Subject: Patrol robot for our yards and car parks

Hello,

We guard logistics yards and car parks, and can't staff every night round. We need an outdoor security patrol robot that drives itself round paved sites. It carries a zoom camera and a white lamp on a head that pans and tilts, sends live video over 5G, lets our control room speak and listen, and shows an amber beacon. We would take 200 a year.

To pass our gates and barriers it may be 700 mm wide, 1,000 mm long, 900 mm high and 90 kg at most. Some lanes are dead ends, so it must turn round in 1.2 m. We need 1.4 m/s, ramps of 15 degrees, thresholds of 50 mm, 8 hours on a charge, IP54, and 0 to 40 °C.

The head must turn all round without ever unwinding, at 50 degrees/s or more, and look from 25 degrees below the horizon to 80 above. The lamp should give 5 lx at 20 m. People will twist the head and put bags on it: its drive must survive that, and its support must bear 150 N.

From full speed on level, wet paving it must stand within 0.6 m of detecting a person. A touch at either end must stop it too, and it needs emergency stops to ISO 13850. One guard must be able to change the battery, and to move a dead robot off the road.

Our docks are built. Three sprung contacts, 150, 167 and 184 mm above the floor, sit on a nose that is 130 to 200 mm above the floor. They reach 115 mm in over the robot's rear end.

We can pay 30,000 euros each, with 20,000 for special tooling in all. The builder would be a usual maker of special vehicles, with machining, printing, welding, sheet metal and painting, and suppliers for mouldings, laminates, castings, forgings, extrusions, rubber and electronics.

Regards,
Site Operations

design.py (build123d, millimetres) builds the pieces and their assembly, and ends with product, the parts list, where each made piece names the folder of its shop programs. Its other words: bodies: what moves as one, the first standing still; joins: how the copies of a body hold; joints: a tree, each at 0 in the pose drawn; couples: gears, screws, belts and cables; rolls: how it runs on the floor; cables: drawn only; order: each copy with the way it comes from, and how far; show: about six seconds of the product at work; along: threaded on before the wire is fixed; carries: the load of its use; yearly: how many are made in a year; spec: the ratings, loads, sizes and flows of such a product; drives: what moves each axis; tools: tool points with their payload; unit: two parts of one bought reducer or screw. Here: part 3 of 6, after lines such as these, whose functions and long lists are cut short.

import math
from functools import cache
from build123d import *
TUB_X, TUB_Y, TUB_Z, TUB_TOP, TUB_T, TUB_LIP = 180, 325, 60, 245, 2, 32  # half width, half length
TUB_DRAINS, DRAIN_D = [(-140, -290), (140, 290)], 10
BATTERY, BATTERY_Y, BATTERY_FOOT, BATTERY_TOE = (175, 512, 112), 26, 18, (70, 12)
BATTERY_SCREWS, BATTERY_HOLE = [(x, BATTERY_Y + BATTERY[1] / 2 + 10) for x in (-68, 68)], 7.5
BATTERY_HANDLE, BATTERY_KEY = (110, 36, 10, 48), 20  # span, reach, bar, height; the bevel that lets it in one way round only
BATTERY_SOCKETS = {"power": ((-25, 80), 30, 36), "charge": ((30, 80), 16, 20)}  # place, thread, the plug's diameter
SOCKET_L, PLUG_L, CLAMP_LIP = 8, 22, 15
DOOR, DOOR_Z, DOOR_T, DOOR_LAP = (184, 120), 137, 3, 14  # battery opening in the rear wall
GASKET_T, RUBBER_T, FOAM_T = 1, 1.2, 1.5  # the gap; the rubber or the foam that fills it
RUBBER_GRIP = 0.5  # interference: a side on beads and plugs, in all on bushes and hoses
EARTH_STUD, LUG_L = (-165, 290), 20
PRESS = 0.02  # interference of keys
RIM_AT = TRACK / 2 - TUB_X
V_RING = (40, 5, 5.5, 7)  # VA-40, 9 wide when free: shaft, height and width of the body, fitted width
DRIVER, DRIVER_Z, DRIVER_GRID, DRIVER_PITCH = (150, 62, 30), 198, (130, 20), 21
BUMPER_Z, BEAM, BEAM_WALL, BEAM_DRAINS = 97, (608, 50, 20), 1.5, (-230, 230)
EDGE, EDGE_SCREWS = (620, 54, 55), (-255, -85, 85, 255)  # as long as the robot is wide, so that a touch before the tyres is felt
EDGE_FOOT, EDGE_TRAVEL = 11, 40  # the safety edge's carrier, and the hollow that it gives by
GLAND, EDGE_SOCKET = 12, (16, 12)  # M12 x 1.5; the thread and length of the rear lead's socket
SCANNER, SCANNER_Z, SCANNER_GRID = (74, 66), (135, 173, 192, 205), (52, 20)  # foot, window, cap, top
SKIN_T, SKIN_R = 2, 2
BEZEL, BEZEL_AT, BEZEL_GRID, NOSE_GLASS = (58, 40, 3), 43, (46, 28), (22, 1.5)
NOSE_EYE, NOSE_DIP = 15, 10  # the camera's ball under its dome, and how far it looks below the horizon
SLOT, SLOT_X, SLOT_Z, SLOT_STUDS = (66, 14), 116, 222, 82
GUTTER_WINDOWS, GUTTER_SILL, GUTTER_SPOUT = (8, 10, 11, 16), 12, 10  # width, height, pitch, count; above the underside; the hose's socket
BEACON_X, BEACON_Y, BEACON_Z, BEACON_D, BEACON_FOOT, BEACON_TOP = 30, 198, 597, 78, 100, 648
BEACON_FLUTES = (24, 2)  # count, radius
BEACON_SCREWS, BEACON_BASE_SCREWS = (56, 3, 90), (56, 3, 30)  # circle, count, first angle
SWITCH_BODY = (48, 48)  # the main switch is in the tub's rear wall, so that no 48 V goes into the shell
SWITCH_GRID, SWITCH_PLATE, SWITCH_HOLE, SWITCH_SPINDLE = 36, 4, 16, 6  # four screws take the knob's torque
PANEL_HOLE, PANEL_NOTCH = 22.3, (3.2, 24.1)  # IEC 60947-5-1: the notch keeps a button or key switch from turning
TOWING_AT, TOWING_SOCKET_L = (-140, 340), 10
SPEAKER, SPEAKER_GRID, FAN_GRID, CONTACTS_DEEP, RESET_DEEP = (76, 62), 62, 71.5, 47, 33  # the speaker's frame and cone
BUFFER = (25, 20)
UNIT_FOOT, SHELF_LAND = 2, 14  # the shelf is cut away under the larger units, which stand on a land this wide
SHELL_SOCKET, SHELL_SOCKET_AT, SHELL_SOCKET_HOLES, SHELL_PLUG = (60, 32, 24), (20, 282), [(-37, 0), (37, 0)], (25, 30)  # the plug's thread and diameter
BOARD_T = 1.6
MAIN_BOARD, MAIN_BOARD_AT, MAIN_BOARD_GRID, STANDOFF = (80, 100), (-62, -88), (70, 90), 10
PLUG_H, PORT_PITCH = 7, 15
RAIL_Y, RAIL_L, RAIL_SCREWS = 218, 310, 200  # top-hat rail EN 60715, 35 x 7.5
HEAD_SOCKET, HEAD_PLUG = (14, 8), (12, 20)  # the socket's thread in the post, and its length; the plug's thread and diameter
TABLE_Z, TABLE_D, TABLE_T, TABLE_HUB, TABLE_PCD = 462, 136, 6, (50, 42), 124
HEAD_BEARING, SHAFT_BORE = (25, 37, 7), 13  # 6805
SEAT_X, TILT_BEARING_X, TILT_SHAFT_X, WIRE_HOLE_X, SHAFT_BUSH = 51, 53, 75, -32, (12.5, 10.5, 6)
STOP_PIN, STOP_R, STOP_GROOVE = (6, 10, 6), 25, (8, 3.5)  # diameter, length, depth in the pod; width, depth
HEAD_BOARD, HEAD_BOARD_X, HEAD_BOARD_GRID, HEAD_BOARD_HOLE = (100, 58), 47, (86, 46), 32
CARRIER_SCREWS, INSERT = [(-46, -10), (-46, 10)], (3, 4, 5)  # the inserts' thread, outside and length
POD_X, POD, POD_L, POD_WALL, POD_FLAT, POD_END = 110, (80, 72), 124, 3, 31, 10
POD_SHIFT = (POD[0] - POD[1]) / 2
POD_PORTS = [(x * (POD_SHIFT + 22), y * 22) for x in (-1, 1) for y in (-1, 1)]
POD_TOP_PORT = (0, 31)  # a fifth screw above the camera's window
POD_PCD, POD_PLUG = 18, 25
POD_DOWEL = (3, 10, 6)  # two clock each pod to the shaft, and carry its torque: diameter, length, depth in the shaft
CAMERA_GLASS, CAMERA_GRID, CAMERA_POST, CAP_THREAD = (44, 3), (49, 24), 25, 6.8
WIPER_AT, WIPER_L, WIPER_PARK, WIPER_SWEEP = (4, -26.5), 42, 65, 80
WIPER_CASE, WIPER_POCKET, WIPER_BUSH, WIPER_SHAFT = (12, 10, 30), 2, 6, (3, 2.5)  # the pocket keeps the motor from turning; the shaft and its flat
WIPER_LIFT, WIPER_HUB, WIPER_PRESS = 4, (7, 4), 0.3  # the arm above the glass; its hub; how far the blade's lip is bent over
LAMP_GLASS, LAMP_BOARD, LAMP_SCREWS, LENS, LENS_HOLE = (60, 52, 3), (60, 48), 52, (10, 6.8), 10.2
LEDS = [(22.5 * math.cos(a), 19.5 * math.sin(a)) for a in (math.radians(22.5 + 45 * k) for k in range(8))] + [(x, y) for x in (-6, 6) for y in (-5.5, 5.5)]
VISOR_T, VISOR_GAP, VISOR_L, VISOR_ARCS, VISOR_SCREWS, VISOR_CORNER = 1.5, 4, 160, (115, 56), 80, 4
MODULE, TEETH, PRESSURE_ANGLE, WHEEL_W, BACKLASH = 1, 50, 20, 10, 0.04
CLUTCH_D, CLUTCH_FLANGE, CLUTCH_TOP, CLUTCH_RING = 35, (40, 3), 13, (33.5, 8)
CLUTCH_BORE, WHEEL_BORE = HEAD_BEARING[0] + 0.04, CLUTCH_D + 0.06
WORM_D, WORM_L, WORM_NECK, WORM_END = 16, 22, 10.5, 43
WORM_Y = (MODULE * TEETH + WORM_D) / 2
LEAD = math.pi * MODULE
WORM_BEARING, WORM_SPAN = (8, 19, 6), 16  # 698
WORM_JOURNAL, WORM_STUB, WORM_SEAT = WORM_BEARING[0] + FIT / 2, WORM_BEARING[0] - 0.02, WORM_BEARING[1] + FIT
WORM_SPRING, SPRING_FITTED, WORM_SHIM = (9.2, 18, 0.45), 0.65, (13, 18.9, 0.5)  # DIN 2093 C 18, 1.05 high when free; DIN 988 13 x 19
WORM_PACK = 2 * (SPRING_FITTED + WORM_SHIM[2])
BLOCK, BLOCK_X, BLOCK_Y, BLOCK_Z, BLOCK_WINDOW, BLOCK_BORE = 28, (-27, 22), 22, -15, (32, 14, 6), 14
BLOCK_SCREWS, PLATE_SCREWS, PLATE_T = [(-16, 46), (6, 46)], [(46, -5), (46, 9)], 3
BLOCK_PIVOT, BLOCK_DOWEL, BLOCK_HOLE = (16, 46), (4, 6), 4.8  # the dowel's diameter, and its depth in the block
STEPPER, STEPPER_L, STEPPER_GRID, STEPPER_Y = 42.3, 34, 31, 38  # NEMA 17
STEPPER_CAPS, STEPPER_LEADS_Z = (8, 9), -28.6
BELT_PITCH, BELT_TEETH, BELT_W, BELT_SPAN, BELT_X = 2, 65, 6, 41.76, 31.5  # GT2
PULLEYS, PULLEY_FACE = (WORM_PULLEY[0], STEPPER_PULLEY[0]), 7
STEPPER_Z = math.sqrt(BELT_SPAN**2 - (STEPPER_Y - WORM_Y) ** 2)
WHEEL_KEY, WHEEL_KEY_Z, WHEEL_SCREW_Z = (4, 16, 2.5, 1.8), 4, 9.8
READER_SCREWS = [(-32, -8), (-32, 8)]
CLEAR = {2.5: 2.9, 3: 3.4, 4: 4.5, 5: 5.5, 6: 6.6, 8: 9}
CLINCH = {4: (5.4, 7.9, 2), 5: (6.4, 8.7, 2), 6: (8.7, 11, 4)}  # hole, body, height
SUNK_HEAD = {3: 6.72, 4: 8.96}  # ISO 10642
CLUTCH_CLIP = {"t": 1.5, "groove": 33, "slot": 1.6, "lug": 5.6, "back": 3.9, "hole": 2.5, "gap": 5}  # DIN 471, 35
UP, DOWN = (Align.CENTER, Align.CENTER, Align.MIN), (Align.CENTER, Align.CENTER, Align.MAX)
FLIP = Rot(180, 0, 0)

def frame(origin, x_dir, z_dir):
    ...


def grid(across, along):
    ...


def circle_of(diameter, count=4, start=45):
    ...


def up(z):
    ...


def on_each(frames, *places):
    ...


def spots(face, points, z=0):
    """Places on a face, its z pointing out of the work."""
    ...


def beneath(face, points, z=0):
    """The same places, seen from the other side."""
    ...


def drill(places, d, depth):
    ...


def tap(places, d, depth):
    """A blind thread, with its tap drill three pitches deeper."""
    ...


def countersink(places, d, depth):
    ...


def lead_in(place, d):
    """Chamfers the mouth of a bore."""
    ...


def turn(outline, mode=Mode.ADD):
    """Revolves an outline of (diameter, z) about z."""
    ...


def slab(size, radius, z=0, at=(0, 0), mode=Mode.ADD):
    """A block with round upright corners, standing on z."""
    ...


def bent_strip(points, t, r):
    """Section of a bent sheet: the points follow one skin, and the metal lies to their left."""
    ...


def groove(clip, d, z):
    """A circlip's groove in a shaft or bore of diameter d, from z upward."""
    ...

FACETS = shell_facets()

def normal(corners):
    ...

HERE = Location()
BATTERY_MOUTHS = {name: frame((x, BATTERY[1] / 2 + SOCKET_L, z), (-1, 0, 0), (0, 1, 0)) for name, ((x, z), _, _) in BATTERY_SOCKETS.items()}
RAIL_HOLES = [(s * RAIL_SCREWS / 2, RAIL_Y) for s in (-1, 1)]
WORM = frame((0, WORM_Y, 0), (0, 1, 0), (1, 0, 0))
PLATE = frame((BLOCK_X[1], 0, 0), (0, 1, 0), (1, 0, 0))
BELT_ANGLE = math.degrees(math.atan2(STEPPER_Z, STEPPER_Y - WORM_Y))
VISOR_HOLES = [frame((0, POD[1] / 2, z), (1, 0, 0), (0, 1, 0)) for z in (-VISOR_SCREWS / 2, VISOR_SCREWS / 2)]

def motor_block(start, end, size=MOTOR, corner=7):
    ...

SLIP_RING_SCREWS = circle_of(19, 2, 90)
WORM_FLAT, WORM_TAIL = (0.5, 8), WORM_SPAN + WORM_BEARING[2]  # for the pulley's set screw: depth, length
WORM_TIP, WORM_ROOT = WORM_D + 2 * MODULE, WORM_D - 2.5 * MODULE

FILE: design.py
WORM_OUTSIDE = [(WORM_BEARING[0] - 1, -WORM_TAIL), (WORM_JOURNAL, 0.5 - WORM_TAIL), (WORM_JOURNAL, -WORM_SPAN), (WORM_NECK, -WORM_SPAN),
                (WORM_NECK, -WORM_L / 2), (WORM_TIP - 5, -WORM_L / 2), (WORM_TIP, 2.5 - WORM_L / 2), (WORM_TIP, WORM_L / 2 - 2.5), (WORM_TIP - 5, WORM_L / 2),
                (WORM_NECK, WORM_L / 2), (WORM_NECK, WORM_SPAN), (WORM_JOURNAL, WORM_SPAN), (WORM_JOURNAL, WORM_TAIL), (WORM_STUB, WORM_TAIL + 1),
                (WORM_STUB, WORM_END - 0.5), (WORM_BEARING[0] - 1, WORM_END)]


def make_worm():
    """One start, right-handed."""
    flank, mouth = math.tan(math.radians(PRESSURE_ANGLE)), WORM_TIP + 0.4
    gap = [(d / 2, s * (LEAD / 4 + (d - WORM_D) / 2 * flank)) for d, s in ((WORM_ROOT, -1), (mouth, -1), (mouth, 1), (WORM_ROOT, 1))]
    with BuildPart() as coil:
        with BuildSketch(Plane.XZ):
            Polygon(*gap, align=None)
        sweep(path=Edge.make_helix(LEAD, LEAD, WORM_D / 2), is_frenet=True)
    with BuildPart() as worm:
        turn([(0, -WORM_TAIL), *WORM_OUTSIDE, (0, WORM_END)])
        for k in range(-4, 4):
            add(Pos(0, 0, k * LEAD) * coil.part, mode=Mode.SUBTRACT)
        with Locations((WORM_BEARING[0] / 2 - WORM_FLAT[0], 0, WORM_END)):
            Box(2, WORM_BEARING[0], WORM_FLAT[1], align=(Align.MIN, Align.CENTER, Align.MAX), mode=Mode.SUBTRACT)
    return worm.part


def wheel_flank(z, side, reach):
    """The point of the wheel's flank, at the height z, that the worm's flank touches at this reach from the wheel's axis."""
    pitch, rise, flank = MODULE * TEETH / 2, LEAD / math.tau, math.tan(math.radians(PRESSURE_ANGLE))
    y = WORM_Y - reach
    r = math.hypot(y, z)
    thread = side * (LEAD / 4 + BACKLASH / 2 - (r - WORM_D / 2) * flank) - rise * math.atan2(z, y)
    touch = (pitch - reach) / (side * flank * y / r - rise * z / r**2)
    return Vector(touch, reach, z).rotate(Axis.Z, math.degrees((touch - thread) / pitch))


def wheel_gap(z):
    """The section of the tooth gap that faces the worm."""
    floor, mouth = WORM_Y - math.sqrt((WORM_D / 2 + 1.25 * MODULE) ** 2 - z**2), WHEEL_TIP / 2
    left, right = ([wheel_flank(z, side, reach) for reach in (floor, (floor + mouth) / 2, mouth)] for side in (-1, 1))
    root = Vector(0, floor - 0.1, z) + Vector(left[0].X + right[0].X, 0) / 2
    return Face(Wire([Edge.make_three_point_arc(*left), Edge.make_line(left[2], right[2]), Edge.make_three_point_arc(*right[::-1]),
                      Edge.make_three_point_arc(right[0], root, left[0])]))


def make_worm_wheel():
    """A stock wheel, bored to size: its throat and its teeth wrap round the worm."""
    with BuildPart() as gap:
        loft([wheel_gap(k * (WHEEL_W + 0.4) / 4) for k in range(-2, 3)])
    with BuildPart() as wheel:
        turn([(WHEEL_TIP, -WHEEL_W / 2), *WHEEL_INSIDE, (WHEEL_TIP, WHEEL_W / 2)])
        Torus(WORM_Y, WORM_D / 2 - MODULE, mode=Mode.SUBTRACT)
        with PolarLocations(0, TEETH):
            add(gap.part, mode=Mode.SUBTRACT)
    return wheel.part


WHEEL_TIP = MODULE * (TEETH + 3)
WHEEL_INSIDE = [(WHEEL_BORE + 1, -WHEEL_W / 2), (WHEEL_BORE, 0.5 - WHEEL_W / 2), (WHEEL_BORE, WHEEL_W / 2)]
WHEEL_SCREW = frame((-CLUTCH_D / 2, 0, WHEEL_SCREW_Z), (0, 0, 1), (-1, 0, 0))
CLUTCH_END, CLUTCH_GROOVE = -WHEEL_W / 2 - CLUTCH_FLANGE[1], {"groove": CLUTCH_RING[0], "slot": CLUTCH_RING[1] + 0.2}
CLUTCH_OUTSIDE = [(CLUTCH_FLANGE[0], CLUTCH_END), (CLUTCH_FLANGE[0], -WHEEL_W / 2), (CLUTCH_D, -WHEEL_W / 2), (CLUTCH_D, CLUTCH_TOP - 0.5), (CLUTCH_D - 1, CLUTCH_TOP)]
CLUTCH_INSIDE = [(CLUTCH_BORE + 1, CLUTCH_END), (CLUTCH_BORE, CLUTCH_END + 0.5), (CLUTCH_BORE, CLUTCH_TOP)]


def make_clutch_hub():
    with BuildPart() as hub:
        turn(CLUTCH_OUTSIDE + CLUTCH_INSIDE[::-1])
        groove(CLUTCH_GROOVE, CLUTCH_D, -CLUTCH_GROOVE["slot"] / 2)
        groove(CLUTCH_CLIP, CLUTCH_D, WHEEL_W / 2)
        Box(HEAD_BEARING[0] / 2 + WHEEL_KEY[3], WHEEL_KEY[0], 2 * CLUTCH_TOP, align=(Align.MIN, Align.CENTER, Align.CENTER), mode=Mode.SUBTRACT)
        drill([WHEEL_SCREW], 3, 6)
    return hub.part


def make_worm_block():
    with BuildPart() as block:
        with Locations((BLOCK_X[0], BLOCK_Y, BLOCK_Z)):
            Box(BLOCK_X[1] - BLOCK_X[0], BLOCK, BLOCK, align=Align.MIN)
        mouth = WORM * Pos(0, 0, BLOCK_X[1])
        drill([mouth], WORM_SEAT, BLOCK_X[1] + WORM_TAIL + WORM_PACK)
        drill([mouth], BLOCK_BORE, BLOCK_X[1] - BLOCK_X[0])
        lead_in(mouth, WORM_SEAT)
        with BuildSketch(Plane.XZ.offset(-BLOCK_Y)) as window:
            RectangleRounded(*BLOCK_WINDOW[:2], 3.5)
        extrude(window.sketch, amount=-BLOCK_WINDOW[2], mode=Mode.SUBTRACT)
        tap(beneath(HERE, BLOCK_SCREWS, BLOCK_Z), 4, 9)
        drill(beneath(HERE, [BLOCK_PIVOT], BLOCK_Z), BLOCK_DOWEL[0], BLOCK_DOWEL[1] + 0.5)
        tap(spots(PLATE, PLATE_SCREWS), 3, 6.5)
    return block.part


def make_motor_plate():
    """Holds the worm's bearing in; the stepper slides in its slots to tighten the belt."""
    near, far, low, high = STEPPER_Y - 19.3, STEPPER_Y + 21, STEPPER_Z - 22, STEPPER_Z + 22
    with BuildPart() as plate:
        with BuildSketch() as outline:
            Polygon((BLOCK_Y, BLOCK_Z + 1), (BLOCK_Y + BLOCK, BLOCK_Z + 1), (BLOCK_Y + BLOCK, low - 10), (far, low), (far, high),
                    (near, high), (near, low), (BLOCK_Y, low - 10), align=None)
            fillet(outline.vertices(), 3)
            with Locations((STEPPER_Y, STEPPER_Z)):
                SlotCenterToCenter(2, 22.4, rotation=90, mode=Mode.SUBTRACT)
                with Locations(*grid(STEPPER_GRID, STEPPER_GRID)):
                    SlotCenterToCenter(2, CLEAR[3], rotation=90, mode=Mode.SUBTRACT)
        extrude(amount=PLATE_T)
        drill([Pos(WORM_Y, 0, PLATE_T)], 15, PLATE_T)
        drill(spots(HERE, PLATE_SCREWS, PLATE_T), CLEAR[3], PLATE_T)
    return plate.part


def pod_section():
    """The pod's extrusion: thick flanks for the tilt shaft, a rib for the visor, four screw bosses."""
    with BuildSketch() as room:
        SlotOverall(POD[0] - 2 * POD_WALL, POD[1] - 2 * POD_WALL)
        Rectangle(2 * POD_FLAT, POD[1], mode=Mode.INTERSECT)
        with Locations(*POD_PORTS):
            Circle(4, mode=Mode.SUBTRACT)
        with Locations((0, POD[1] / 2)):
            RectangleRounded(7, 18, 2, mode=Mode.SUBTRACT)
    with BuildSketch() as section:
        SlotOverall(*POD)
        add(room.sketch, mode=Mode.SUBTRACT)
    return section.sketch


POD_SEAT = POD_X - TILT_SHAFT_X
POD_FLANKS = [frame((s * POD[0] / 2, 0, 0), (0, 1, 0), (s, 0, 0)) for s in (-1, 1)]
STOP_HOLE = POD_FLANKS[0] * Pos(0, -STOP_R)

POD_DOWEL_HOLES, POD_DOWEL_FIT = spots(POD_FLANKS[0], circle_of(POD_PCD, 2, 90), POD_SEAT - POD[0] / 2), POD_DOWEL[0] + 0.02
POD_END_HOLES = spots(HERE, POD_PORTS, POD_L / 2) + beneath(HERE, [*POD_PORTS, POD_TOP_PORT], -POD_L / 2)


def make_pod_tube():
    """Both are alike; only the camera's has the stop pin and the fifth screw."""
    inner, outer = POD_FLANKS
    flank = POD[0] / 2 - POD_FLAT
    with BuildPart() as tube:
        extrude(pod_section(), amount=POD_L / 2, both=True)
        drill([inner], HEAD_BEARING[0] + 0.05, POD[0] / 2 - POD_SEAT)
        drill([inner], SHAFT_BORE - 1, flank)
        drill(spots(inner, circle_of(POD_PCD)), CLEAR[3], flank)
        drill(POD_DOWEL_HOLES, POD_DOWEL_FIT, POD_SEAT - POD_FLAT)
        drill([STOP_HOLE], STOP_PIN[0], STOP_PIN[2])
        drill([outer], POD_PLUG, flank)
        drill([outer], POD_PLUG + 6, POD[0] / 2 - POD_SEAT)
        tap(POD_END_HOLES, 3, 7)
        tap(VISOR_HOLES, 3, 5.5)
    return tube.part


def make_pod_gasket():
    with BuildPart() as gasket:
        extrude(pod_section(), amount=RUBBER_T)
        drill(beneath(HERE, [*POD_PORTS, POD_TOP_PORT]), CLEAR[3], RUBBER_T)
    return gasket.part


def pod_end():
    """Adds the plate that closes a pod's end."""
    with BuildPart() as end:
        with BuildSketch():
            SlotOverall(*POD)
        extrude(amount=POD_END)
        chamfer(end.edges().group_by(Axis.Z)[-1], 1)
        countersink(spots(HERE, POD_PORTS, POD_END), 3, POD_END)
    add(end.part)


def make_pod_cap():
    with BuildPart() as cap:
        pod_end()
        tap(beneath(HERE, grid(*CAMERA_GRID)), 3, CAP_THREAD)
    return cap.part


def make_camera_front():
    with BuildPart() as front:
        pod_end()
        drill([Pos(0, 0, POD_END)], CAMERA_GLASS[0] + 0.4, CAMERA_GLASS[1])
        drill([Pos(0, 0, POD_END)], CAMERA_GLASS[0] - 5, POD_END)
        countersink([Pos(*POD_TOP_PORT, POD_END)], 3, POD_END)
        drill([Pos(*WIPER_AT, POD_END)], WIPER_BUSH + 0.1, POD_END)
        slab((WIPER_CASE[0] + 0.2, WIPER_CASE[1] + 0.2, WIPER_POCKET), 2.6, 0, WIPER_AT, Mode.SUBTRACT)
    return front.part


LAMP_HOLES = [(-LAMP_SCREWS / 2, 0), (LAMP_SCREWS / 2, 0)]


def make_lamp_front():
    """Heat sink of the lamp board, with a well for the lens of each LED."""
    floor = POD_END - LAMP_GLASS[2]
    with BuildPart() as front:
        pod_end()
        with BuildSketch(Plane.XY.offset(floor)) as recess:
            SlotOverall(LAMP_GLASS[0] + 0.4, LAMP_GLASS[1] + 0.4)
        extrude(recess.sketch, amount=LAMP_GLASS[2], mode=Mode.SUBTRACT)
        drill(spots(HERE, LEDS, floor), LENS_HOLE, floor)
        drill(beneath(HERE, LAMP_HOLES), 3, floor)
    return front.part


def make_lamp_window():
    with BuildPart() as window:
        with BuildSketch():
            SlotOverall(*LAMP_GLASS[:2])
        extrude(amount=LAMP_GLASS[2])
    return window.part


def make_visor():
    r = POD[1] / 2 + VISOR_GAP
    with BuildPart() as visor:
        with BuildSketch() as section:
            with Locations((0, r)):
                Rectangle(2 * POD_SHIFT, VISOR_T, align=(Align.CENTER, Align.MIN))
        extrude(section.sketch, amount=VISOR_L / 2, both=True)
        for s, arc in zip((1, -1), VISOR_ARCS):
            end = visor.faces().filter_by(Axis.X).sort_by_distance((s * POD_SHIFT, r, 0))[0]
            revolve(end, Axis((s * POD_SHIFT, 0, 0), (0, 0, -s)), arc)
        chamfer(visor.edges().filter_by(lambda edge: abs(edge.length - VISOR_T) < 1e-3 and abs(edge.center().X) > 2 * POD_SHIFT), VISOR_CORNER)
        drill([hole * Pos(0, 0, VISOR_GAP + VISOR_T) for hole in VISOR_HOLES], CLEAR[3], VISOR_T)
    return visor.part


# ---- Boards

def make_main_board():
    with BuildPart() as board:
        slab((*MAIN_BOARD, BOARD_T), 3)
        drill(beneath(HERE, grid(*MAIN_BOARD_GRID)), 3.2, BOARD_T)
    return board.part


def make_head_board():
    with BuildPart() as board:
        slab((*HEAD_BOARD, BOARD_T), 6)
        drill([FLIP], HEAD_BOARD_HOLE, BOARD_T)
        drill(beneath(HERE, grid(*HEAD_BOARD_GRID)), 3.2, BOARD_T)
    return board.part


def make_lamp_board():
    with BuildPart() as board:
        with BuildSketch():
            SlotOverall(*LAMP_BOARD)
        extrude(amount=BOARD_T)
        drill(beneath(HERE, LAMP_HOLES), 3.2, BOARD_T)
    return board.part


# ---- Standard parts

def socket(place, d, depth):
    """The hexagon socket of a screw of that size."""
    with BuildSketch(Plane(place)) as hexagon:
        RegularPolygon(d * 0.32, 6, major_radius=False)
    extrude(hexagon.sketch, amount=-depth, mode=Mode.SUBTRACT)


def shank(d, length, top=0):
    return [(0, -length), (0.78 * d, -length), (d, 0.12 * d - length), (d, top)]


def make_cap_screw(d, length):
    head = {2.5: 4.5, 3: 5.5, 4: 7, 6: 10, 8: 13}[d]
    with BuildPart() as screw:
        turn(shank(d, length) + [(head, 0), (head, 0.9 * d), (head - 0.2 * d, d), (0, d)])
        socket(Pos(0, 0, d), 1.2 * d, 0.55 * d)
    return screw.part


def make_button_screw(d, length):
    head, high = 1.9 * d if d < 6 else 1.75 * d, 0.55 * d
    with BuildPart() as screw:
        turn(shank(d, length) + [(head, 0), (head, 0.15 * high), (0.9 * head, 0.4 * high), (0.68 * head, 0.78 * high), (0.42 * head, high), (0, high)])
        socket(Pos(0, 0, high), d, 0.6 * high)
    return screw.part


def make_sunk_screw(d, length):
    with BuildPart() as screw:
        turn(shank(d, length, (d - SUNK_HEAD[d]) / 2) + [(SUNK_HEAD[d], 0), (0, 0)])
        socket(HERE, d, 0.4 * d)
    return screw.part


def make_set_screw(d, length):
    with BuildPart() as screw:
        turn(shank(d, length) + [(0, 0)])
        socket(HERE, 0.78 * d, 2)
    return screw.part


def make_tapping_screw(d, length):
    with BuildPart() as screw:
        turn([(0, -length), (0.8, -length), (d, 3.4 - length), (d, 0), (8, 0), (8, 2), (5.2, 3.5), (0, 3.5)])
    return screw.part


def make_nut(d, flats, high, collar=0):
    with BuildPart() as nut:
        with BuildSketch():
            RegularPolygon(flats / 2, 6, major_radius=False)
        extrude(amount=high)
        if collar:
            turn([(0, high), (0.94 * flats, high), (0.8 * flats, high + collar), (0, high + collar)])
        drill([FLIP], d, high + collar)
    return nut.part


def make_ring(bore, outside, high):
    """A washer, spacer, pin, stud or disc of glass."""
    with BuildPart() as ring:
        turn([(bore, 0), (outside, 0), (outside, high), (bore, high)])
    return ring.part


def make_clinch_nut(d):
    hole, body, high = CLINCH[d]
    with BuildPart() as nut:
        turn([(d, -0.9), (hole, -0.9), (hole, 0), (body, 0), (body, high), (d, high)])
    return nut.part


def make_insert():
    with BuildPart() as insert:
        Cylinder(INSERT[1] / 2, INSERT[2], align=DOWN)
        drill([HERE], INSERT[0], INSERT[2])
    return insert.part


def make_o_ring(bore, cord):
    with BuildPart() as ring:
        Torus((bore + cord) / 2, cord / 2)
    return ring.part


def make_inner_ring(size):
    bore, outside, wide = size
    shoulder = bore + 0.32 * (outside - bore)
    with BuildPart() as ring:
        turn([(bore + 0.6, 0), (shoulder, 0), (shoulder, wide), (bore + 0.6, wide), (bore, wide - 0.3), (bore, 0.3)])
    return ring.part


def make_outer_ring(size):
    """With the balls and the two shields."""
    bore, outside, wide = size
    inner, shield = bore + 0.32 * (outside - bore) + 0.2, outside - 0.32 * (outside - bore)
    with BuildPart() as ring:
        turn([(inner, 0.3), (shield, 0.3), (shield, 0), (outside - 0.6, 0), (outside, 0.3), (outside, wide - 0.3), (outside - 0.6, wide),
              (shield, wide), (shield, wide - 0.3), (inner, wide - 0.3)])
    return ring.part


def make_shaft_seal(size, dust_lip=False):
    """The air side lies on z = 0."""
    bore, outside, wide = size
    room = outside - bore
    shape = [(0.93, 0), (1, 0.1), (1, 0.9), (0.93, 1), (0.74, 1), (0.72, 0.28), (0.36, 0.28), (0.42, 0.88), (0.27, 0.95), (0, 0.72), (0.24, 0.28)]
    shape += [(0, 0.1), (0, 0.04), (0.26, 0)] if dust_lip else [(0.26, 0)]
    with BuildPart() as seal:
        turn([(bore + a * room, b * wide) for a, b in shape])
    return seal.part


def make_v_ring():
    """The face that its lip presses on lies on z = 0."""
    shaft, high, body, fitted = V_RING
    bore, outside = shaft - RUBBER_GRIP, shaft + 2 * high
    with BuildPart() as ring:
        turn([(bore, fitted), (outside, fitted), (outside, fitted - body), (shaft + 3, fitted - body), (outside + 1, 0.5), (outside, -0.2), (bore, fitted - body)])
    return ring.part


def make_disc_spring():
    """As fitted; its outer edge stands on z = 0."""
    bore, outside, t = WORM_SPRING
    with BuildPart() as spring:
        turn([(outside, 0), (outside, t), (bore, SPRING_FITTED), (bore, SPRING_FITTED - t)])
    return spring.part


WELD_STUD_L = 16


def make_weld_stud():
    with BuildPart() as stud:
        turn([(0, 0), (5.5, 0), (5.5, 1), (4, 1), (4, WELD_STUD_L - 0.5), (3.1, WELD_STUD_L), (0, WELD_STUD_L)])
    return stud.part


def make_bore_circlip(clip):
    outer, lug, back, hole, gap = clip["groove"] / 2, clip["lug"], clip["back"], clip["hole"], clip["gap"]
    reach, across = outer - lug + hole, gap / 2 + hole
    angle = math.asin(across / reach)
    with BuildPart() as ring:
        with BuildSketch() as flat:
            Circle(outer + back)
            with Locations((0, -0.2 * back)):
                Circle(outer - 0.8 * back, mode=Mode.SUBTRACT)
            with Locations(Rot(0, 0, math.degrees(angle)) * Pos(-gap / 4, -outer)):
                Rectangle(2 * hole + gap / 2, 2 * lug)
            mirror(about=Plane.YZ)
            Circle(outer, mode=Mode.INTERSECT)
            Rectangle(gap, 2 * outer, align=(Align.CENTER, Align.MAX), mode=Mode.SUBTRACT)
            fillet(flat.vertices(), 0.2 * back)
            with Locations(*[(s * across, -reach * math.cos(angle)) for s in (-1, 1)]):
                Circle(hole / 2, mode=Mode.SUBTRACT)
        extrude(amount=clip["t"])
    return ring.part


def make_shaft_circlip(clip):
    inner, lug, back, hole, gap = clip["groove"] / 2, clip["lug"], clip["back"], clip["hole"], clip["gap"]
    across = gap / 2 + hole
    with BuildPart() as ring:
        with BuildSketch() as flat:
            with Locations((0, 0.2 * back)):
                Circle(inner + 0.8 * back)
            with Locations((-across, -0.6 * inner), (across, -0.6 * inner)):
                Rectangle(2 * hole, inner + lug, align=(Align.CENTER, Align.MAX))
            Circle(inner + lug, mode=Mode.INTERSECT)
            Circle(inner, mode=Mode.SUBTRACT)
            Rectangle(gap, inner + 2 * lug, align=(Align.CENTER, Align.MAX), mode=Mode.SUBTRACT)
            fillet(flat.vertices(), 0.15 * back)
            with Locations(*[(s * across, -math.sqrt((inner + lug - hole) ** 2 - across**2)) for s in (-1, 1)]):
                Circle(hole / 2, mode=Mode.SUBTRACT)
        extrude(amount=clip["t"])
    return ring.part


def make_tolerance_ring():
    """A slit band of thin strip with waves, drawn as the ring that they fill"""
    bore, outside, wide = CLUTCH_RING[0] - 2 * PRESS, WHEEL_BORE + 2 * PRESS, CLUTCH_RING[1]
    with BuildPart() as ring:
        turn([(bore, -wide / 2), (outside, -wide / 2), (outside, wide / 2), (bore, wide / 2)])
        Box(2, CLUTCH_D, wide, align=(Align.CENTER, Align.MAX, Align.CENTER), mode=Mode.SUBTRACT)
    return ring.part


def make_key(size):
    with BuildPart() as key:
        with BuildSketch():
            SlotOverall(size[1], size[0])
        extrude(amount=size[0])
    return key.part


def make_buffer():
    d, high = BUFFER
    with BuildPart() as buffer:
        turn([(0, -18), (6, -18), (6, 0), (d, 0), (d, 2), (d - 2, high / 2), (d, high - 2), (d, high), (6, high), (6, high - 7), (0, high - 7)])
    return buffer.part


def make_hexagon_standoff():
    with BuildPart() as post:
        Cylinder(3.25, CAMERA_POST, align=UP)
        chamfer(post.edges().filter_by(GeomType.CIRCLE), 0.44)
        with BuildSketch():
            RegularPolygon(2.75, 6, major_radius=False, rotation=30)
        extrude(amount=CAMERA_POST, mode=Mode.INTERSECT)
        turn([(0, 0), (2.35, 0), (2.35, -0.75), (3, -0.75), (3, -5.7), (2.4, -6), (0, -6)])
        drill([up(CAMERA_POST)], 3, 6)
    return post.part


def make_pod_plug():
    flank, neck = POD_SEAT - POD_FLAT, POD_PLUG + 2 * RUBBER_GRIP
    with BuildPart() as plug:
        turn([(0, 2), (POD_PLUG + 4, 2), (POD_PLUG + 5, 0), (neck, 0), (neck, 1 - flank), (POD_PLUG - 1, -flank), (POD_PLUG - 4, -flank), (POD_PLUG - 4, 0), (0, 0)])
    return plug.part


def make_tube_plug():
    """The tube's end lies on z = 0; four ribs grip its inside."""
    _, high, deep = BEAM
    inside = (high - 2 * BEAM_WALL, deep - 2 * BEAM_WALL)
    with BuildPart() as plug:
        slab((high, deep, 5), 2 * BEAM_WALL)
        fillet(plug.edges().group_by(Axis.Z)[-1], 2)
        slab((inside[0] - 2.4, inside[1] - 2.4, 13), 0.8, -13)
        for k in range(1, 5):
            slab((*inside, 0.9), BEAM_WALL, -2.8 * k)
        slab((inside[0] - 5.6, inside[1] - 5.6, 13), 0.5, -13, mode=Mode.SUBTRACT)
    return plug.part


def make_gland():
    with BuildPart() as gland:
        with BuildSketch():
            RegularPolygon(7.5, 6, major_radius=False)
        extrude(amount=3.5)
        turn([(0, -8), (GLAND, -8), (GLAND, 5.5), (16.8, 5.5), (16.8, 16), (15.9, 17.1), (GLAND, 22), (0, 22)])
        drill([up(22)], 4, 30)
    return gland.part


def make_bush(hole, bore, length):
    """A rubber cable bush; its flange lies on z = 0."""
    neck = hole + RUBBER_GRIP
    with BuildPart() as bush:
        turn([(bore, 1), (hole + 3, 1), (hole + 3, 0), (neck, 0), (neck, 0.8 - length), (hole - 1, -length), (bore, -length)])
    return bush.part


def make_drain_valve():
    """Snaps into the floor from below; its inner flange is slotted. The flap that shuts it against splashes is left undrawn"""
    with BuildPart() as valve:
        turn([(0, 4), (DRAIN_D + 2, 4), (DRAIN_D + 4, 2), (DRAIN_D + 4, 0), (DRAIN_D, 0), (DRAIN_D, -TUB_T), (DRAIN_D + 3, -TUB_T), (DRAIN_D, -TUB_T - 2), (0, -TUB_T - 2)])
        with Locations(up(-TUB_T)):
            Box(2 * DRAIN_D, 3, 2, align=DOWN, mode=Mode.SUBTRACT)
        drill([up(-TUB_T - 2) * FLIP], DRAIN_D - 4, TUB_T + 4)
    return valve.part


def make_breather():
    with BuildPart() as breather:
        with BuildSketch():
            RegularPolygon(5, 6, major_radius=False)
        extrude(amount=5)
        Cylinder(3, TABLE_T, align=DOWN)
    return breather.part


def make_cable_lug(d):
    with BuildPart() as lug:
        turn([(d + 0.3, 0), (d + 4.5, 0), (d + 4.5, 0.8), (d + 0.3, 0.8)])
        slab((8.5, 4, 0.8), 0.5, 0, (7.75, 0))
        with Locations(frame((LUG_L, 0, 2.5), (0, 1, 0), (1, 0, 0))):
            Cylinder(2.5, 10, align=DOWN)
            Cylinder(1.5, 8, align=DOWN, mode=Mode.SUBTRACT)
    return lug.part


def make_grommet():
    with BuildPart() as grommet:
        turn([(14, 2), (23, 2), (23, 0), (18, 0), (18, -TUB_T), (23, -TUB_T), (23, -TUB_T - 2), (14, -TUB_T - 2)])
    return grommet.part


def make_stepper():
    """The two end caps; the leads leave at -y."""
    with BuildPart() as caps:
        motor_block(-STEPPER_CAPS[0], 0, STEPPER, 4.5)
        motor_block(-STEPPER_L, STEPPER_CAPS[1] - STEPPER_L, STEPPER, 4.5)
        Cylinder(11, 2, align=UP)
        drill([up(2)], 5.2, STEPPER_CAPS[0] + 1)
        drill([up(2)], 9, 0.6)
        drill(spots(HERE, grid(STEPPER_GRID, STEPPER_GRID)), 3, 4.5)
        drill(beneath(HERE, grid(STEPPER_GRID, STEPPER_GRID), -STEPPER_L), 5.65, 1.2)
        with Locations((0, -STEPPER / 2, STEPPER_LEADS_Z)):
            Box(6.3, 4, 2.7, mode=Mode.SUBTRACT)
    return caps.part


def make_stepper_stator():
    with BuildPart() as stator:
        motor_block(STEPPER_CAPS[1] - STEPPER_L, -STEPPER_CAPS[0], STEPPER, 4.5)
    return stator.part


def make_stepper_leads():
    with BuildPart() as leads:
        with Locations(*[Pos(1.26 * k, -STEPPER / 2 - 5, STEPPER_LEADS_Z) * Rot(90, 0, 0) for k in (-1.5, -0.5, 0.5, 1.5)]):
            Cylinder(0.6, 14)
    return leads.part


def make_stepper_shaft():
    """The flat faces +y."""
    with BuildPart() as shaft:
        turn([(0, 1.2 - STEPPER_CAPS[0]), (5, 1.2 - STEPPER_CAPS[0]), (5, 23.7), (4.4, 24), (0, 24)])
        with Locations((0, 2, 24)):
            Box(5, 2, 15, align=(Align.CENTER, Align.MIN, Align.MAX), mode=Mode.SUBTRACT)
    return shaft.part


def pitch_radius(teeth):
    return teeth * BELT_PITCH / (2 * math.pi)


def make_pulley(teeth, bore, hub, flange, screw):
    """The hub's end lies on z = 0; the set screws lie along x and y."""
    r, low = pitch_radius(teeth) - 0.254, hub[1]
    with BuildSketch() as gap:
        Polygon((0.3, 0.65), (-0.75, 0.56), (-0.75, -0.56), (0.3, -0.65), align=None)
        fillet(gap.vertices().sort_by(Axis.X)[:2], 0.5)
    with BuildPart() as pulley:
        with BuildSketch(Plane.XY.offset(low + 1)):
            Circle(r)
            with PolarLocations(r, teeth):
                add(gap.sketch, mode=Mode.SUBTRACT)
        extrude(amount=PULLEY_FACE)
        Cylinder(hub[0] / 2, low, align=UP)
        with Locations(up(low), up(low + 1 + PULLEY_FACE)):
            Cylinder(flange / 2, 1, align=UP)
        drill([FLIP], bore, low + PULLEY_FACE + 2)
        drill(pulley_screws(hub, hub[0]), screw + 0.06, hub[0])
    return pulley.part


def pulley_screws(hub, radius):
    return [Rot(0, 0, angle) * frame((radius, 0, hub[1] / 2), (0, 0, 1), (1, 0, 0)) for angle in (0, 90)]


BELT_LEAN = math.asin((pitch_radius(PULLEYS[0]) - pitch_radius(PULLEYS[1])) / BELT_SPAN)
BELT_RUN = BELT_SPAN * math.cos(BELT_LEAN)


def on_belt(s, h):
    """The point s along the loop from the top of the large pulley, and h outside the pitch line."""
    r1, r2, a = *map(pitch_radius, PULLEYS), BELT_LEAN
    small = r2 * (math.pi - 2 * a)
    s %= 2 * BELT_RUN + small + r1 * (math.pi + 2 * a)
    if s < BELT_RUN:
        return (r1 + h) * math.sin(a) + s * math.cos(a), (r1 + h) * math.cos(a) - s * math.sin(a)
    if s < BELT_RUN + small:
        t = math.pi / 2 - a - (s - BELT_RUN) / r2
        return BELT_SPAN + (r2 + h) * math.cos(t), (r2 + h) * math.sin(t)
    s -= BELT_RUN + small
    if s < BELT_RUN:
        return BELT_SPAN + (r2 + h) * math.sin(a) - s * math.cos(a), -(r2 + h) * math.cos(a) - s * math.sin(a)
    t = a - math.pi / 2 - (s - BELT_RUN) / r1
    return (r1 + h) * math.cos(t), (r1 + h) * math.sin(t)


# Where the first tooth lies, so that the teeth fall into the grooves of both pulleys
BELT_START = pitch_radius(PULLEYS[0]) * (math.pi / 2 - BELT_LEAN + math.radians(BELT_ANGLE)) % BELT_PITCH
STEPPER_TURN = BELT_ANGLE + math.degrees(math.pi / 2 - BELT_LEAN - (BELT_START - BELT_RUN) / pitch_radius(PULLEYS[1]))


def make_belt():
    tooth = [(-0.58, -0.254), (-0.35, -0.94), (0.35, -0.94), (0.58, -0.254)]
    with BuildPart() as belt:
        with BuildSketch(Plane.XY.offset(-BELT_W / 2)):
            with BuildLine():
                ends = [on_belt(s, 0.4) for s in (0, BELT_RUN)]
                r1, r2 = (pitch_radius(n) + 0.4 for n in PULLEYS)
                Line(*ends)
                mirror(about=Plane.XZ)
                ThreePointArc(ends[0], (-r1, 0), (ends[0][0], -ends[0][1]))
                ThreePointArc(ends[1], (BELT_SPAN + r2, 0), (ends[1][0], -ends[1][1]))
            make_face()
            Polygon(*[on_belt(BELT_START + k * BELT_PITCH + u, h) for k in range(BELT_TEETH) for u, h in tooth][::-1], align=None, mode=Mode.SUBTRACT)
        extrude(amount=BELT_W)
    return belt.part


# ---- Bought units, by their outsides

def make_encoder_reader():
    with BuildPart() as reader:
        slab((16, 24, 6), 1.5, 0, (-28.5, 0))
        drill(beneath(HERE, READER_SCREWS), CLEAR[3], 6)
    return reader.part


def make_slip_ring():
    with BuildPart() as ring:
        turn([(0, -22), (12.5, -22), (12.5, 0), (24, 0), (24, 2), (5.1, 2), (5.1, -2), (9, -2), (9, -18), (0, -18)])
        drill(beneath(HERE, SLIP_RING_SCREWS), CLEAR[2.5], 2)
    return ring.part


def make_slip_ring_rotor():
    with BuildPart() as rotor:
        turn([(0, -17.9), (8, -17.9), (8, -2.1), (5, -2.1), (5, 2.2), (8, 2.2), (8, 5), (0, 5)])
    return rotor.part


CAMERA_L = POD_L + GASKET_T - CAMERA_POST - 2


def make_zoom_camera():
    with BuildPart() as camera:
        slab((56, 32, 2), 3)
        slab((40, 40, 38), 4, 2)
        turn([(0, 40), (36, 40), (36, CAMERA_L - 14), (39, CAMERA_L - 14), (39, CAMERA_L),
              (27, CAMERA_L), (27, CAMERA_L - 2), (30, CAMERA_L - 2), (30, CAMERA_L - 4), (0, CAMERA_L - 4)])
        drill(beneath(HERE, grid(*CAMERA_GRID)), CLEAR[3], 2)
    return camera.part


def make_zoom_lens():
    with BuildPart() as lens:
        with BuildSketch(Plane.XZ):
            with BuildLine():
                Polyline((0, -0.3), (0, -4), (15, -4), (15, -2), (13.5, -2))
                TangentArc((0, -0.3), (13.5, -2), tangent=(1, 0))
            make_face()
        revolve(axis=Axis.Z)
    return lens.part


def make_wiper_motor():
    """Its bush holds the shaft's seal; z = 0 is the face that is wiped."""
    shoulder = WIPER_POCKET - POD_END
    with BuildPart() as motor:
        slab(WIPER_CASE, 2.5, shoulder - WIPER_CASE[2])
        turn([(0, shoulder), (WIPER_BUSH, shoulder), (WIPER_BUSH, WIPER_LIFT - 0.5), (0, WIPER_LIFT - 0.5)])
        drill([up(WIPER_LIFT)], WIPER_SHAFT[0] + 0.06, WIPER_LIFT - shoulder + 2)
        drill([up(shoulder - 1.95)], 7.1, 2.1)
    return motor.part


def wiper_flat():
    """The section of the wiper shaft's end."""
    d, flat = WIPER_SHAFT
    with BuildSketch(Plane.XY.offset(WIPER_LIFT)) as section:
        Circle(d / 2)
        with Locations((flat, 0)):
            Rectangle(d, d, mode=Mode.SUBTRACT)
    return section.sketch


def make_wiper_shaft():
    """With the last wheel of its gears, whose teeth are left undrawn."""
    wheel, d = WIPER_POCKET - POD_END - 2, WIPER_SHAFT[0]
    with BuildPart() as shaft:
        turn([(0, wheel - 2), (7, wheel - 2), (7, wheel), (d, wheel), (d, WIPER_LIFT), (0, WIPER_LIFT)])
        extrude(wiper_flat(), amount=WIPER_HUB[1])
    return shaft.part


def make_wiper_arm():
    with BuildPart() as arm:
        slab((WIPER_L, 3, 2), 1, WIPER_LIFT, (WIPER_L / 2, 0))
        with Locations(up(WIPER_LIFT)):
            Cylinder(WIPER_HUB[0] / 2, WIPER_HUB[1], align=UP)
        extrude(offset(wiper_flat(), -PRESS / 2, mode=Mode.PRIVATE), amount=WIPER_HUB[1], mode=Mode.SUBTRACT)
    return arm.part


def make_wiper_blade():
    with BuildPart() as blade:
        with BuildSketch(Plane.YZ.offset(WIPER_L - 1)):
            Polygon((-0.4, -WIPER_PRESS), (0.4, -WIPER_PRESS), (1.2, WIPER_LIFT), (-1.2, WIPER_LIFT), align=None)
        extrude(amount=10 - WIPER_L)
    return blade.part


def make_lens():
    """A collimator in its holder; the LED lies in the hollow at z = 0."""
    with BuildPart() as lens:
        turn([(0, 2), (5.6, 2), (5.6, 0), (LENS[0], 0), LENS, (0, LENS[1])])
    return lens.part


def make_nose_glass():
    """A dome, whose middle is level with the bezel's face."""
    d, wall = NOSE_GLASS
    with BuildPart() as dome:
        for radius, mode in ((d / 2, Mode.ADD), (d / 2 - wall, Mode.SUBTRACT)):
            Cylinder(radius, BEZEL[2], align=UP, mode=mode)
            with Locations(up(BEZEL[2])):
                Sphere(radius, arc_size1=0, align=UP, mode=mode)
    return dome.part


def make_nose_camera():
    """Its ball is set to look at the road, from 0.3 m ahead to above the horizon."""
    eye = up(SKIN_T + BEZEL[2]) * Rot(math.degrees(math.asin(normal(FACETS["slope"]).Z)) + NOSE_DIP, 0, 0)
    with BuildPart() as camera:
        slab((54, 33, 20), 2, -20)
        with Locations(eye):
            Sphere(NOSE_EYE / 2)
        drill([eye * up(NOSE_EYE / 2)], 6, 1.5)
        drill(spots(HERE, grid(*BEZEL_GRID)), 3, 7)
    return camera.part


def make_slot_lamp():
    """Its tinted lens stands in the slot; z = 0 lies on its gasket."""
    with BuildPart() as lamp:
        slab((SLOT_STUDS + 10, 20, 3), 3, -3)
        slab((SLOT[0] + 4, 20, 10), 3, -13)
        slab((SLOT[0] - 0.6, SLOT[1] - 0.6, GASKET_T + SKIN_T + 0.5), 1.5)
        slab((SLOT[0] - 14, SLOT[1] - 8, GASKET_T + SKIN_T + 1.3), 2)  # the rib over its LEDs
        drill([Pos(s * SLOT_STUDS / 2, 0) for s in (-1, 1)], CLEAR[3], 3)
    return lamp.part


def make_vent_mesh():
    """Stands upright over a gutter's windows, and the fan's air leaves through it; drawn as a plain sheet"""
    window, high, pitch, count = GUTTER_WINDOWS
    with BuildPart() as mesh:
        slab(((count - 1) * pitch + window + 8, high + 8, 0.6), 2)
    return mesh.part


def scanner_part(level, inset):
    """A storey of the scanner; z = 0 is its back, y = 0 the floor."""
    half, deep = SCANNER[0] / 2 - inset, SCANNER[1] - inset
    with BuildSketch(Plane.XZ.offset(-SCANNER_Z[level])) as plan:
        with BuildLine():
            Polyline((-half, deep - 20), (-half, 0), (half, 0), (half, deep - 20))
            ThreePointArc((half, deep - 20), (0, deep), (-half, deep - 20))
        make_face()
        fillet(plan.vertices().group_by(Axis.Y)[-1], 12)
    extrude(plan.sketch, amount=SCANNER_Z[level + 1] - SCANNER_Z[level], dir=(0, 1, 0))


def make_scanner():
    with BuildPart() as scanner:
        scanner_part(0, 0)
        drill(beneath(Pos(0, sum(SCANNER_Z[:2]) / 2), grid(*SCANNER_GRID)), 4, 9)
        drill([Pos(0, sum(SCANNER_Z[:2]) / 2) * FLIP], 24, 4)  # its sockets
    return scanner.part


def make_scanner_window():
    with BuildPart() as window:
        scanner_part(1, 2)
    return window.part


def make_scanner_cap():
    with BuildPart() as cap:
        scanner_part(2, 0.5)
    return cap.part


def make_safety_edge():
    long, high, deep = EDGE
    with BuildPart() as edge:
        with BuildSketch(Plane.YZ) as section:
            Rectangle(high, deep, align=(Align.CENTER, Align.MIN))
            fillet(section.vertices().group_by(Axis.Y)[-1], 14)
        extrude(amount=long / 2, both=True)
        with BuildSketch(Plane.YZ):
            with Locations((0, EDGE_FOOT + EDGE_TRAVEL / 2)):
                RectangleRounded(high - 8, EDGE_TRAVEL, 10)
        extrude(amount=long / 2 - 6, both=True, mode=Mode.SUBTRACT)
        drill([Pos(x, 0) * FLIP for x in EDGE_SCREWS], 5, EDGE_FOOT)
    return edge.part


def make_battery():
    wide, long, high = BATTERY
    span, reach, bar, level = BATTERY_HANDLE
    with BuildPart() as battery:
        with Locations((0, -long / 2 - BATTERY_FOOT, 0)):
            Box(BATTERY_TOE[0], BATTERY_FOOT, BATTERY_TOE[1], align=(Align.CENTER, Align.MIN, Align.MIN))
        chamfer(battery.edges().group_by(Axis.Z)[-1].sort_by(Axis.Y)[0], 3)
        slab(BATTERY, 5)
        split(bisect_by=Plane((BATTERY_KEY - wide / 2, 0, high), z_dir=(1, 0, -1)))
        slab((wide - 20, long + 2 * BATTERY_FOOT, 3), 3)
        with BuildLine(Plane.XY.offset(level)) as handle:
            FilletPolyline((-span / 2, long / 2), (-span / 2, long / 2 + reach), (span / 2, long / 2 + reach), (span / 2, long / 2), radius=bar)
        with BuildSketch(Plane((-span / 2, long / 2, level), z_dir=(0, 1, 0))):
            Circle(bar / 2)
        sweep(path=handle.wire())
        for name, (_, thread, d) in BATTERY_SOCKETS.items():
            with Locations(BATTERY_MOUTHS[name]):
                Cylinder(d / 2, SOCKET_L, align=DOWN)
            drill([BATTERY_MOUTHS[name]], thread, SOCKET_L)
        drill([Pos(x, y - BATTERY_Y, 3) for x, y in BATTERY_SCREWS], BATTERY_HOLE, 3)
    return battery.part


def make_plug(thread, d, length):
    """A keyed round plug with a screw coupling, which seats on z = 0; its contacts are left undrawn"""
    with BuildPart() as plug:
        turn([(0, -6), (thread, -6), (thread, 0), (d, 0), (d, 10), (d - 2, 11), (d - 2, length - 1), (d - 4, length), (0, length)])
    return plug.part


def make_socket(thread, length, front, mouth):
    """A round socket for an M12 plug, which screws in at the place mouth."""
    with BuildPart() as shell:
        add(make_panel_part(thread, length, front))
        drill([mouth], HEAD_PLUG[0], 7)
    return shell.part


HEAD_SOCKET_MOUTH, EDGE_SOCKET_MOUTH, EDGE_SOCKET_TAIL = up(HEAD_SOCKET[1]), up(-EDGE_SOCKET[1]) * FLIP, 11
TOWING_MOUTH = up(TOWING_SOCKET_L)


def ears(holes):
    """Adds the ears by which a unit is screwed down."""
    for at in holes:
        slab((16, 16, UNIT_FOOT), 2, 0, at)
    drill(beneath(HERE, holes), CLEAR[4], UNIT_FOOT)


def make_shell_socket():
    with BuildPart() as housing:
        slab(SHELL_SOCKET, 3)
        ears(SHELL_SOCKET_HOLES)
        drill([up(SHELL_SOCKET[2])], SHELL_PLUG[0], SOCKET_L)
    return housing.part


def ports(size):
    """The floors of a boxed unit's sockets, in a row on its -x side."""
    count = int(size[1] // (PORT_PITCH + 1))
    return [frame((4 - size[0] / 2, (k - (count - 1) / 2) * PORT_PITCH, 0.6 * size[2]), (0, 1, 0), (-1, 0, 0)) for k in range(count)]


def make_unit(size, holes, fins=0):
    """A boxed unit standing on z = 0."""
    with BuildPart() as unit:
        slab(size, 3)
        ears(holes)
        with Locations(*ports(size)):
            Box(12, 8, 4, align=UP, mode=Mode.SUBTRACT)
        if fins:
            with Locations((0, 0, size[2])):
                with GridLocations(size[0] / (fins + 1), 0, fins, 1):
                    Box(size[0] / (fins + 1) - 2.5, size[1], 10, mode=Mode.SUBTRACT)
    return unit.part


def make_driver():
    with BuildPart() as driver:
        slab(DRIVER, 3, -DRIVER[2])
        drill(spots(HERE, grid(*DRIVER_GRID)), 4, 8)
        with Locations((0, 8, -DRIVER[2])):
            with GridLocations(DRIVER_PITCH, 0, 7, 1):
                Box(16, 12, 6, align=DOWN)  # plugs: two motors, two encoders, supply, CAN, stop inputs
    return driver.part


def make_rail():
    with BuildPart() as rail:
        half = [(17.5, 7.5), (12.5, 7.5), (12.5, 1)]
        section = bent_strip(half + [(-y, z) for y, z in half[::-1]], 1, 0.5)
        extrude(Plane.YZ * section, amount=RAIL_L / 2, both=True)
        drill([Pos(x, 0, 1) for x, _ in RAIL_HOLES], CLEAR[4], 1)
    return rail.part


def make_rail_unit(size):
    """Its foot clips round the rail's lips; z = 0 is the rail's underside."""
    with BuildPart() as unit:
        slab((size[0], size[1], size[2] * 0.6), 1, 4)
        slab((size[0], size[1] * 0.55, size[2]), 1, 4)
        with Locations((0, 0, 7.5)):
            Box(size[0], 35, 1, align=DOWN, mode=Mode.SUBTRACT)
            Box(size[0], 31, 4, align=DOWN, mode=Mode.SUBTRACT)
    return unit.part


def make_panel_part(thread, behind, front):
    """A part that a nut holds in a panel: front is its outline before the panel, as (diameter, z)."""
    with BuildPart() as part:
        turn([(0, -behind), (thread, -behind), (thread, 0), *front, (0, front[-1][1])])
    return part.part


def panel_lug():
    """Adds the lug that stands in the notch of a panel's hole."""
    wide, over = PANEL_NOTCH
    Box(wide - 0.3, over - PANEL_HOLE / 2 - 0.3, SKIN_T - 0.2, align=(Align.CENTER, Align.MIN, Align.MAX))


def make_stop_button():
    with BuildPart() as body:
        turn([(0, -13), (22, -13), (22, 0), (29.5, 0), (29.5, 11), (0, 11)])
        fillet(body.edges().group_by(Axis.Z)[-1], 1.2)
        drill([up(11)], 18.34, 6)
        panel_lug()
    return body.part

def make_stop_nut():
    with BuildPart() as nut:
        with BuildSketch(Plane.XY.offset(-SKIN_T)):
            Circle(14.5)
            Circle(11, mode=Mode.SUBTRACT)
            with PolarLocations(14.5, 12):
                Circle(1.45, mode=Mode.SUBTRACT)
        extrude(amount=-6)
    return nut.part


def make_stop_contacts():
    with BuildPart() as contacts:
        slab((29.5, 29.5, 6), 2, -19)
        with Locations(*[(x, 0, -19) for x in (-5, 5)]):
            Box(9.7, 38, CONTACTS_DEEP - 19, align=DOWN)
        with Locations(*spots(HERE, grid(10, 38), 8 - CONTACTS_DEEP)):  # the wires go in here
            Box(4.5, 12, 4.5, mode=Mode.SUBTRACT)
        screws = beneath(HERE, grid(10, 28), -CONTACTS_DEEP)
        drill(screws, 6.5, 3)
        with Locations(*on_each(screws, up(-1))):
            Cylinder(2.75, 2.4, align=DOWN)
            Box(5.5, 1, 1.6, mode=Mode.SUBTRACT)
    return contacts.part


def make_switch_contacts(wide, high):
    with BuildPart() as block:
        slab((wide, high, CONTACTS_DEEP - 13), 2, -CONTACTS_DEEP)
    return block.part


def make_key_switch():
    """With the key drawn out."""
    with BuildPart() as head:
        turn([(0, -13), (22, -13), (22, 0), (29.5, 0), (29.5, 9), (19, 9), (19, 12), (0, 12)])
        slab((2, 8, 10), 0.5, 2, mode=Mode.SUBTRACT)
        panel_lug()
    return head.part


def make_stop_head():
    with BuildPart() as head:
        turn([(0, 10.2), (18.04, 10.2), (18.04, 20), (40, 20), (40, 39), (0, 39)])
        rims = head.edges().filter_by(GeomType.CIRCLE).filter_by(lambda edge: edge.radius > 19).sort_by(Axis.Z)
        fillet(rims[-1], 9.5)
        fillet(rims[0], 1.5)
        with BuildSketch(Plane.XY.offset(39)):  # arrows
            for angle in (0, 120, 240):
                SlotArc(CenterArc((0, 0), 7.6, angle, 60), 1.4)
                with Locations(Rot(0, 0, angle) * Pos(7.6, 0) * Rot(0, 0, 30)):
                    RegularPolygon(2.8, 3)
        extrude(amount=-0.7, mode=Mode.SUBTRACT)
    return head.part


def make_reset_button():
    with BuildPart() as button:
        turn([(0, -26), (14, -26), (14, -15), (16, -15), (16, 0), (18, 0), (18, 1.2), (16.4, 2), (12.4, 2), (12.4, 1), (12, 1), (12, 2.3), (0, 2.3)])
        with Locations(*[(x, 0, -26) for x in (-4, 0, 4)]):
            Box(0.5, 2.8, RESET_DEEP - 26, align=DOWN)
    return button.part


def make_switch_plate():
    with BuildPart() as plate:
        slab((*SWITCH_BODY, SWITCH_PLATE), 3)
        Cylinder(14.75, 8, align=UP)
        drill([up(8)], 10.1, 8)
        drill(beneath(HERE, grid(SWITCH_GRID, SWITCH_GRID)), CLEAR[4], SWITCH_PLATE)
    return plate.part


def make_switch_knob():
    """Its collar lies behind the front plate, and its square spindle works the contacts."""
    with BuildPart() as knob:
        slab((8, 30, 14), 3, 8)
        turn([(0, 8), (10, 8), (10, 0), (14, 0), (14, -1.5), (0, -1.5)])
        Box(SWITCH_SPINDLE, SWITCH_SPINDLE, 13, align=DOWN)
    return knob.part


def make_switch_body():
    with BuildPart() as body:
        slab((*SWITCH_BODY, CONTACTS_DEEP - TUB_T), 2, -CONTACTS_DEEP)
        Box(SWITCH_SPINDLE + 0.1, SWITCH_SPINDLE + 0.1, 14, align=DOWN, mode=Mode.SUBTRACT)
        drill(spots(HERE, grid(SWITCH_GRID, SWITCH_GRID), -TUB_T), 4, 12)
    return body.part


def make_speaker():
    with BuildPart() as speaker:
        slab((SPEAKER[0], SPEAKER[0], 6), 8, -6)
        turn([(0, -6), (64, -6), (44, -20), (44, -32), (0, -32)])
        turn([(0, 0), (SPEAKER[1], 0), (24, -12), (0, -9)], Mode.SUBTRACT)
        drill(spots(HERE, grid(SPEAKER_GRID, SPEAKER_GRID)), 4, 6)
    return speaker.part


def make_fan():
    with BuildPart() as fan:
        slab((80, 80, 25), 4, -25)
        drill([HERE], 76, 25)
        drill(spots(HERE, grid(FAN_GRID, FAN_GRID)), 4, 25)
        turn([(0, -2), (32, -2), (32, -25), (0, -25)])
        with Locations((0, 0, -13)):
            with PolarLocations(27, 7):
                Box(25, 15, 1.5, rotation=(35, 0, 0))
    return fan.part


def make_fan_hood():
    with BuildPart() as hood:
        slab((92, 92, 10), 6)
        slab((62, 74, 7), 3, mode=Mode.SUBTRACT)
        with Locations((0, 0, 8.5)):
            with GridLocations(0, 10, 1, 7):
                Box(60, 4, 12, rotation=(35, 0, 0), mode=Mode.SUBTRACT)
        drill(beneath(HERE, grid(FAN_GRID, FAN_GRID)), CLEAR[4], 10)
    return hood.part


BEACON_BODY = 7


def make_beacon():
    with BuildPart() as beacon:
        turn([(0, 0), (BEACON_D + 2, 0), (BEACON_D + 2, BEACON_BODY), (30, BEACON_BODY), (30, 34), (0, 34)])
        drill(beneath(HERE, circle_of(*BEACON_SCREWS)), 4, BEACON_BODY)
    return beacon.part


def make_beacon_lens():
    top, (count, flute) = BEACON_TOP - BEACON_Z - GASKET_T, BEACON_FLUTES
    with BuildPart() as lens:
        turn([(0, BEACON_BODY), (BEACON_D, BEACON_BODY), (BEACON_D - 4, top), (0, top)])
        fillet(lens.edges().group_by(Axis.Z)[-1], 7)
        lean = Rot(0, -math.degrees(math.atan(2 / (top - BEACON_BODY))), 0)
        with Locations(*[Rot(0, 0, 360 * (k + 0.5) / count) * Pos(BEACON_D / 2 + flute - 0.7, 0, BEACON_BODY + 3) * lean for k in range(count)]):
            Cylinder(flute, top, align=UP, mode=Mode.SUBTRACT)
        turn([(0, BEACON_BODY), (BEACON_D - 6, BEACON_BODY), (BEACON_D - 10, top - 6), (0, top - 4)], Mode.SUBTRACT)
    return lens.part


def make_satellite_antenna():
    with BuildPart() as antenna:
        slab((35, 35, 9), 3, -9)
    return antenna.part


def put(piece, places):
    return [piece.moved(place) for place in places]


if __name__ == "__main__":
    rim, door_face, fan_face = up(RIM_AT), GASKET_T + DOOR_T, GASKET_T + SKIN_T
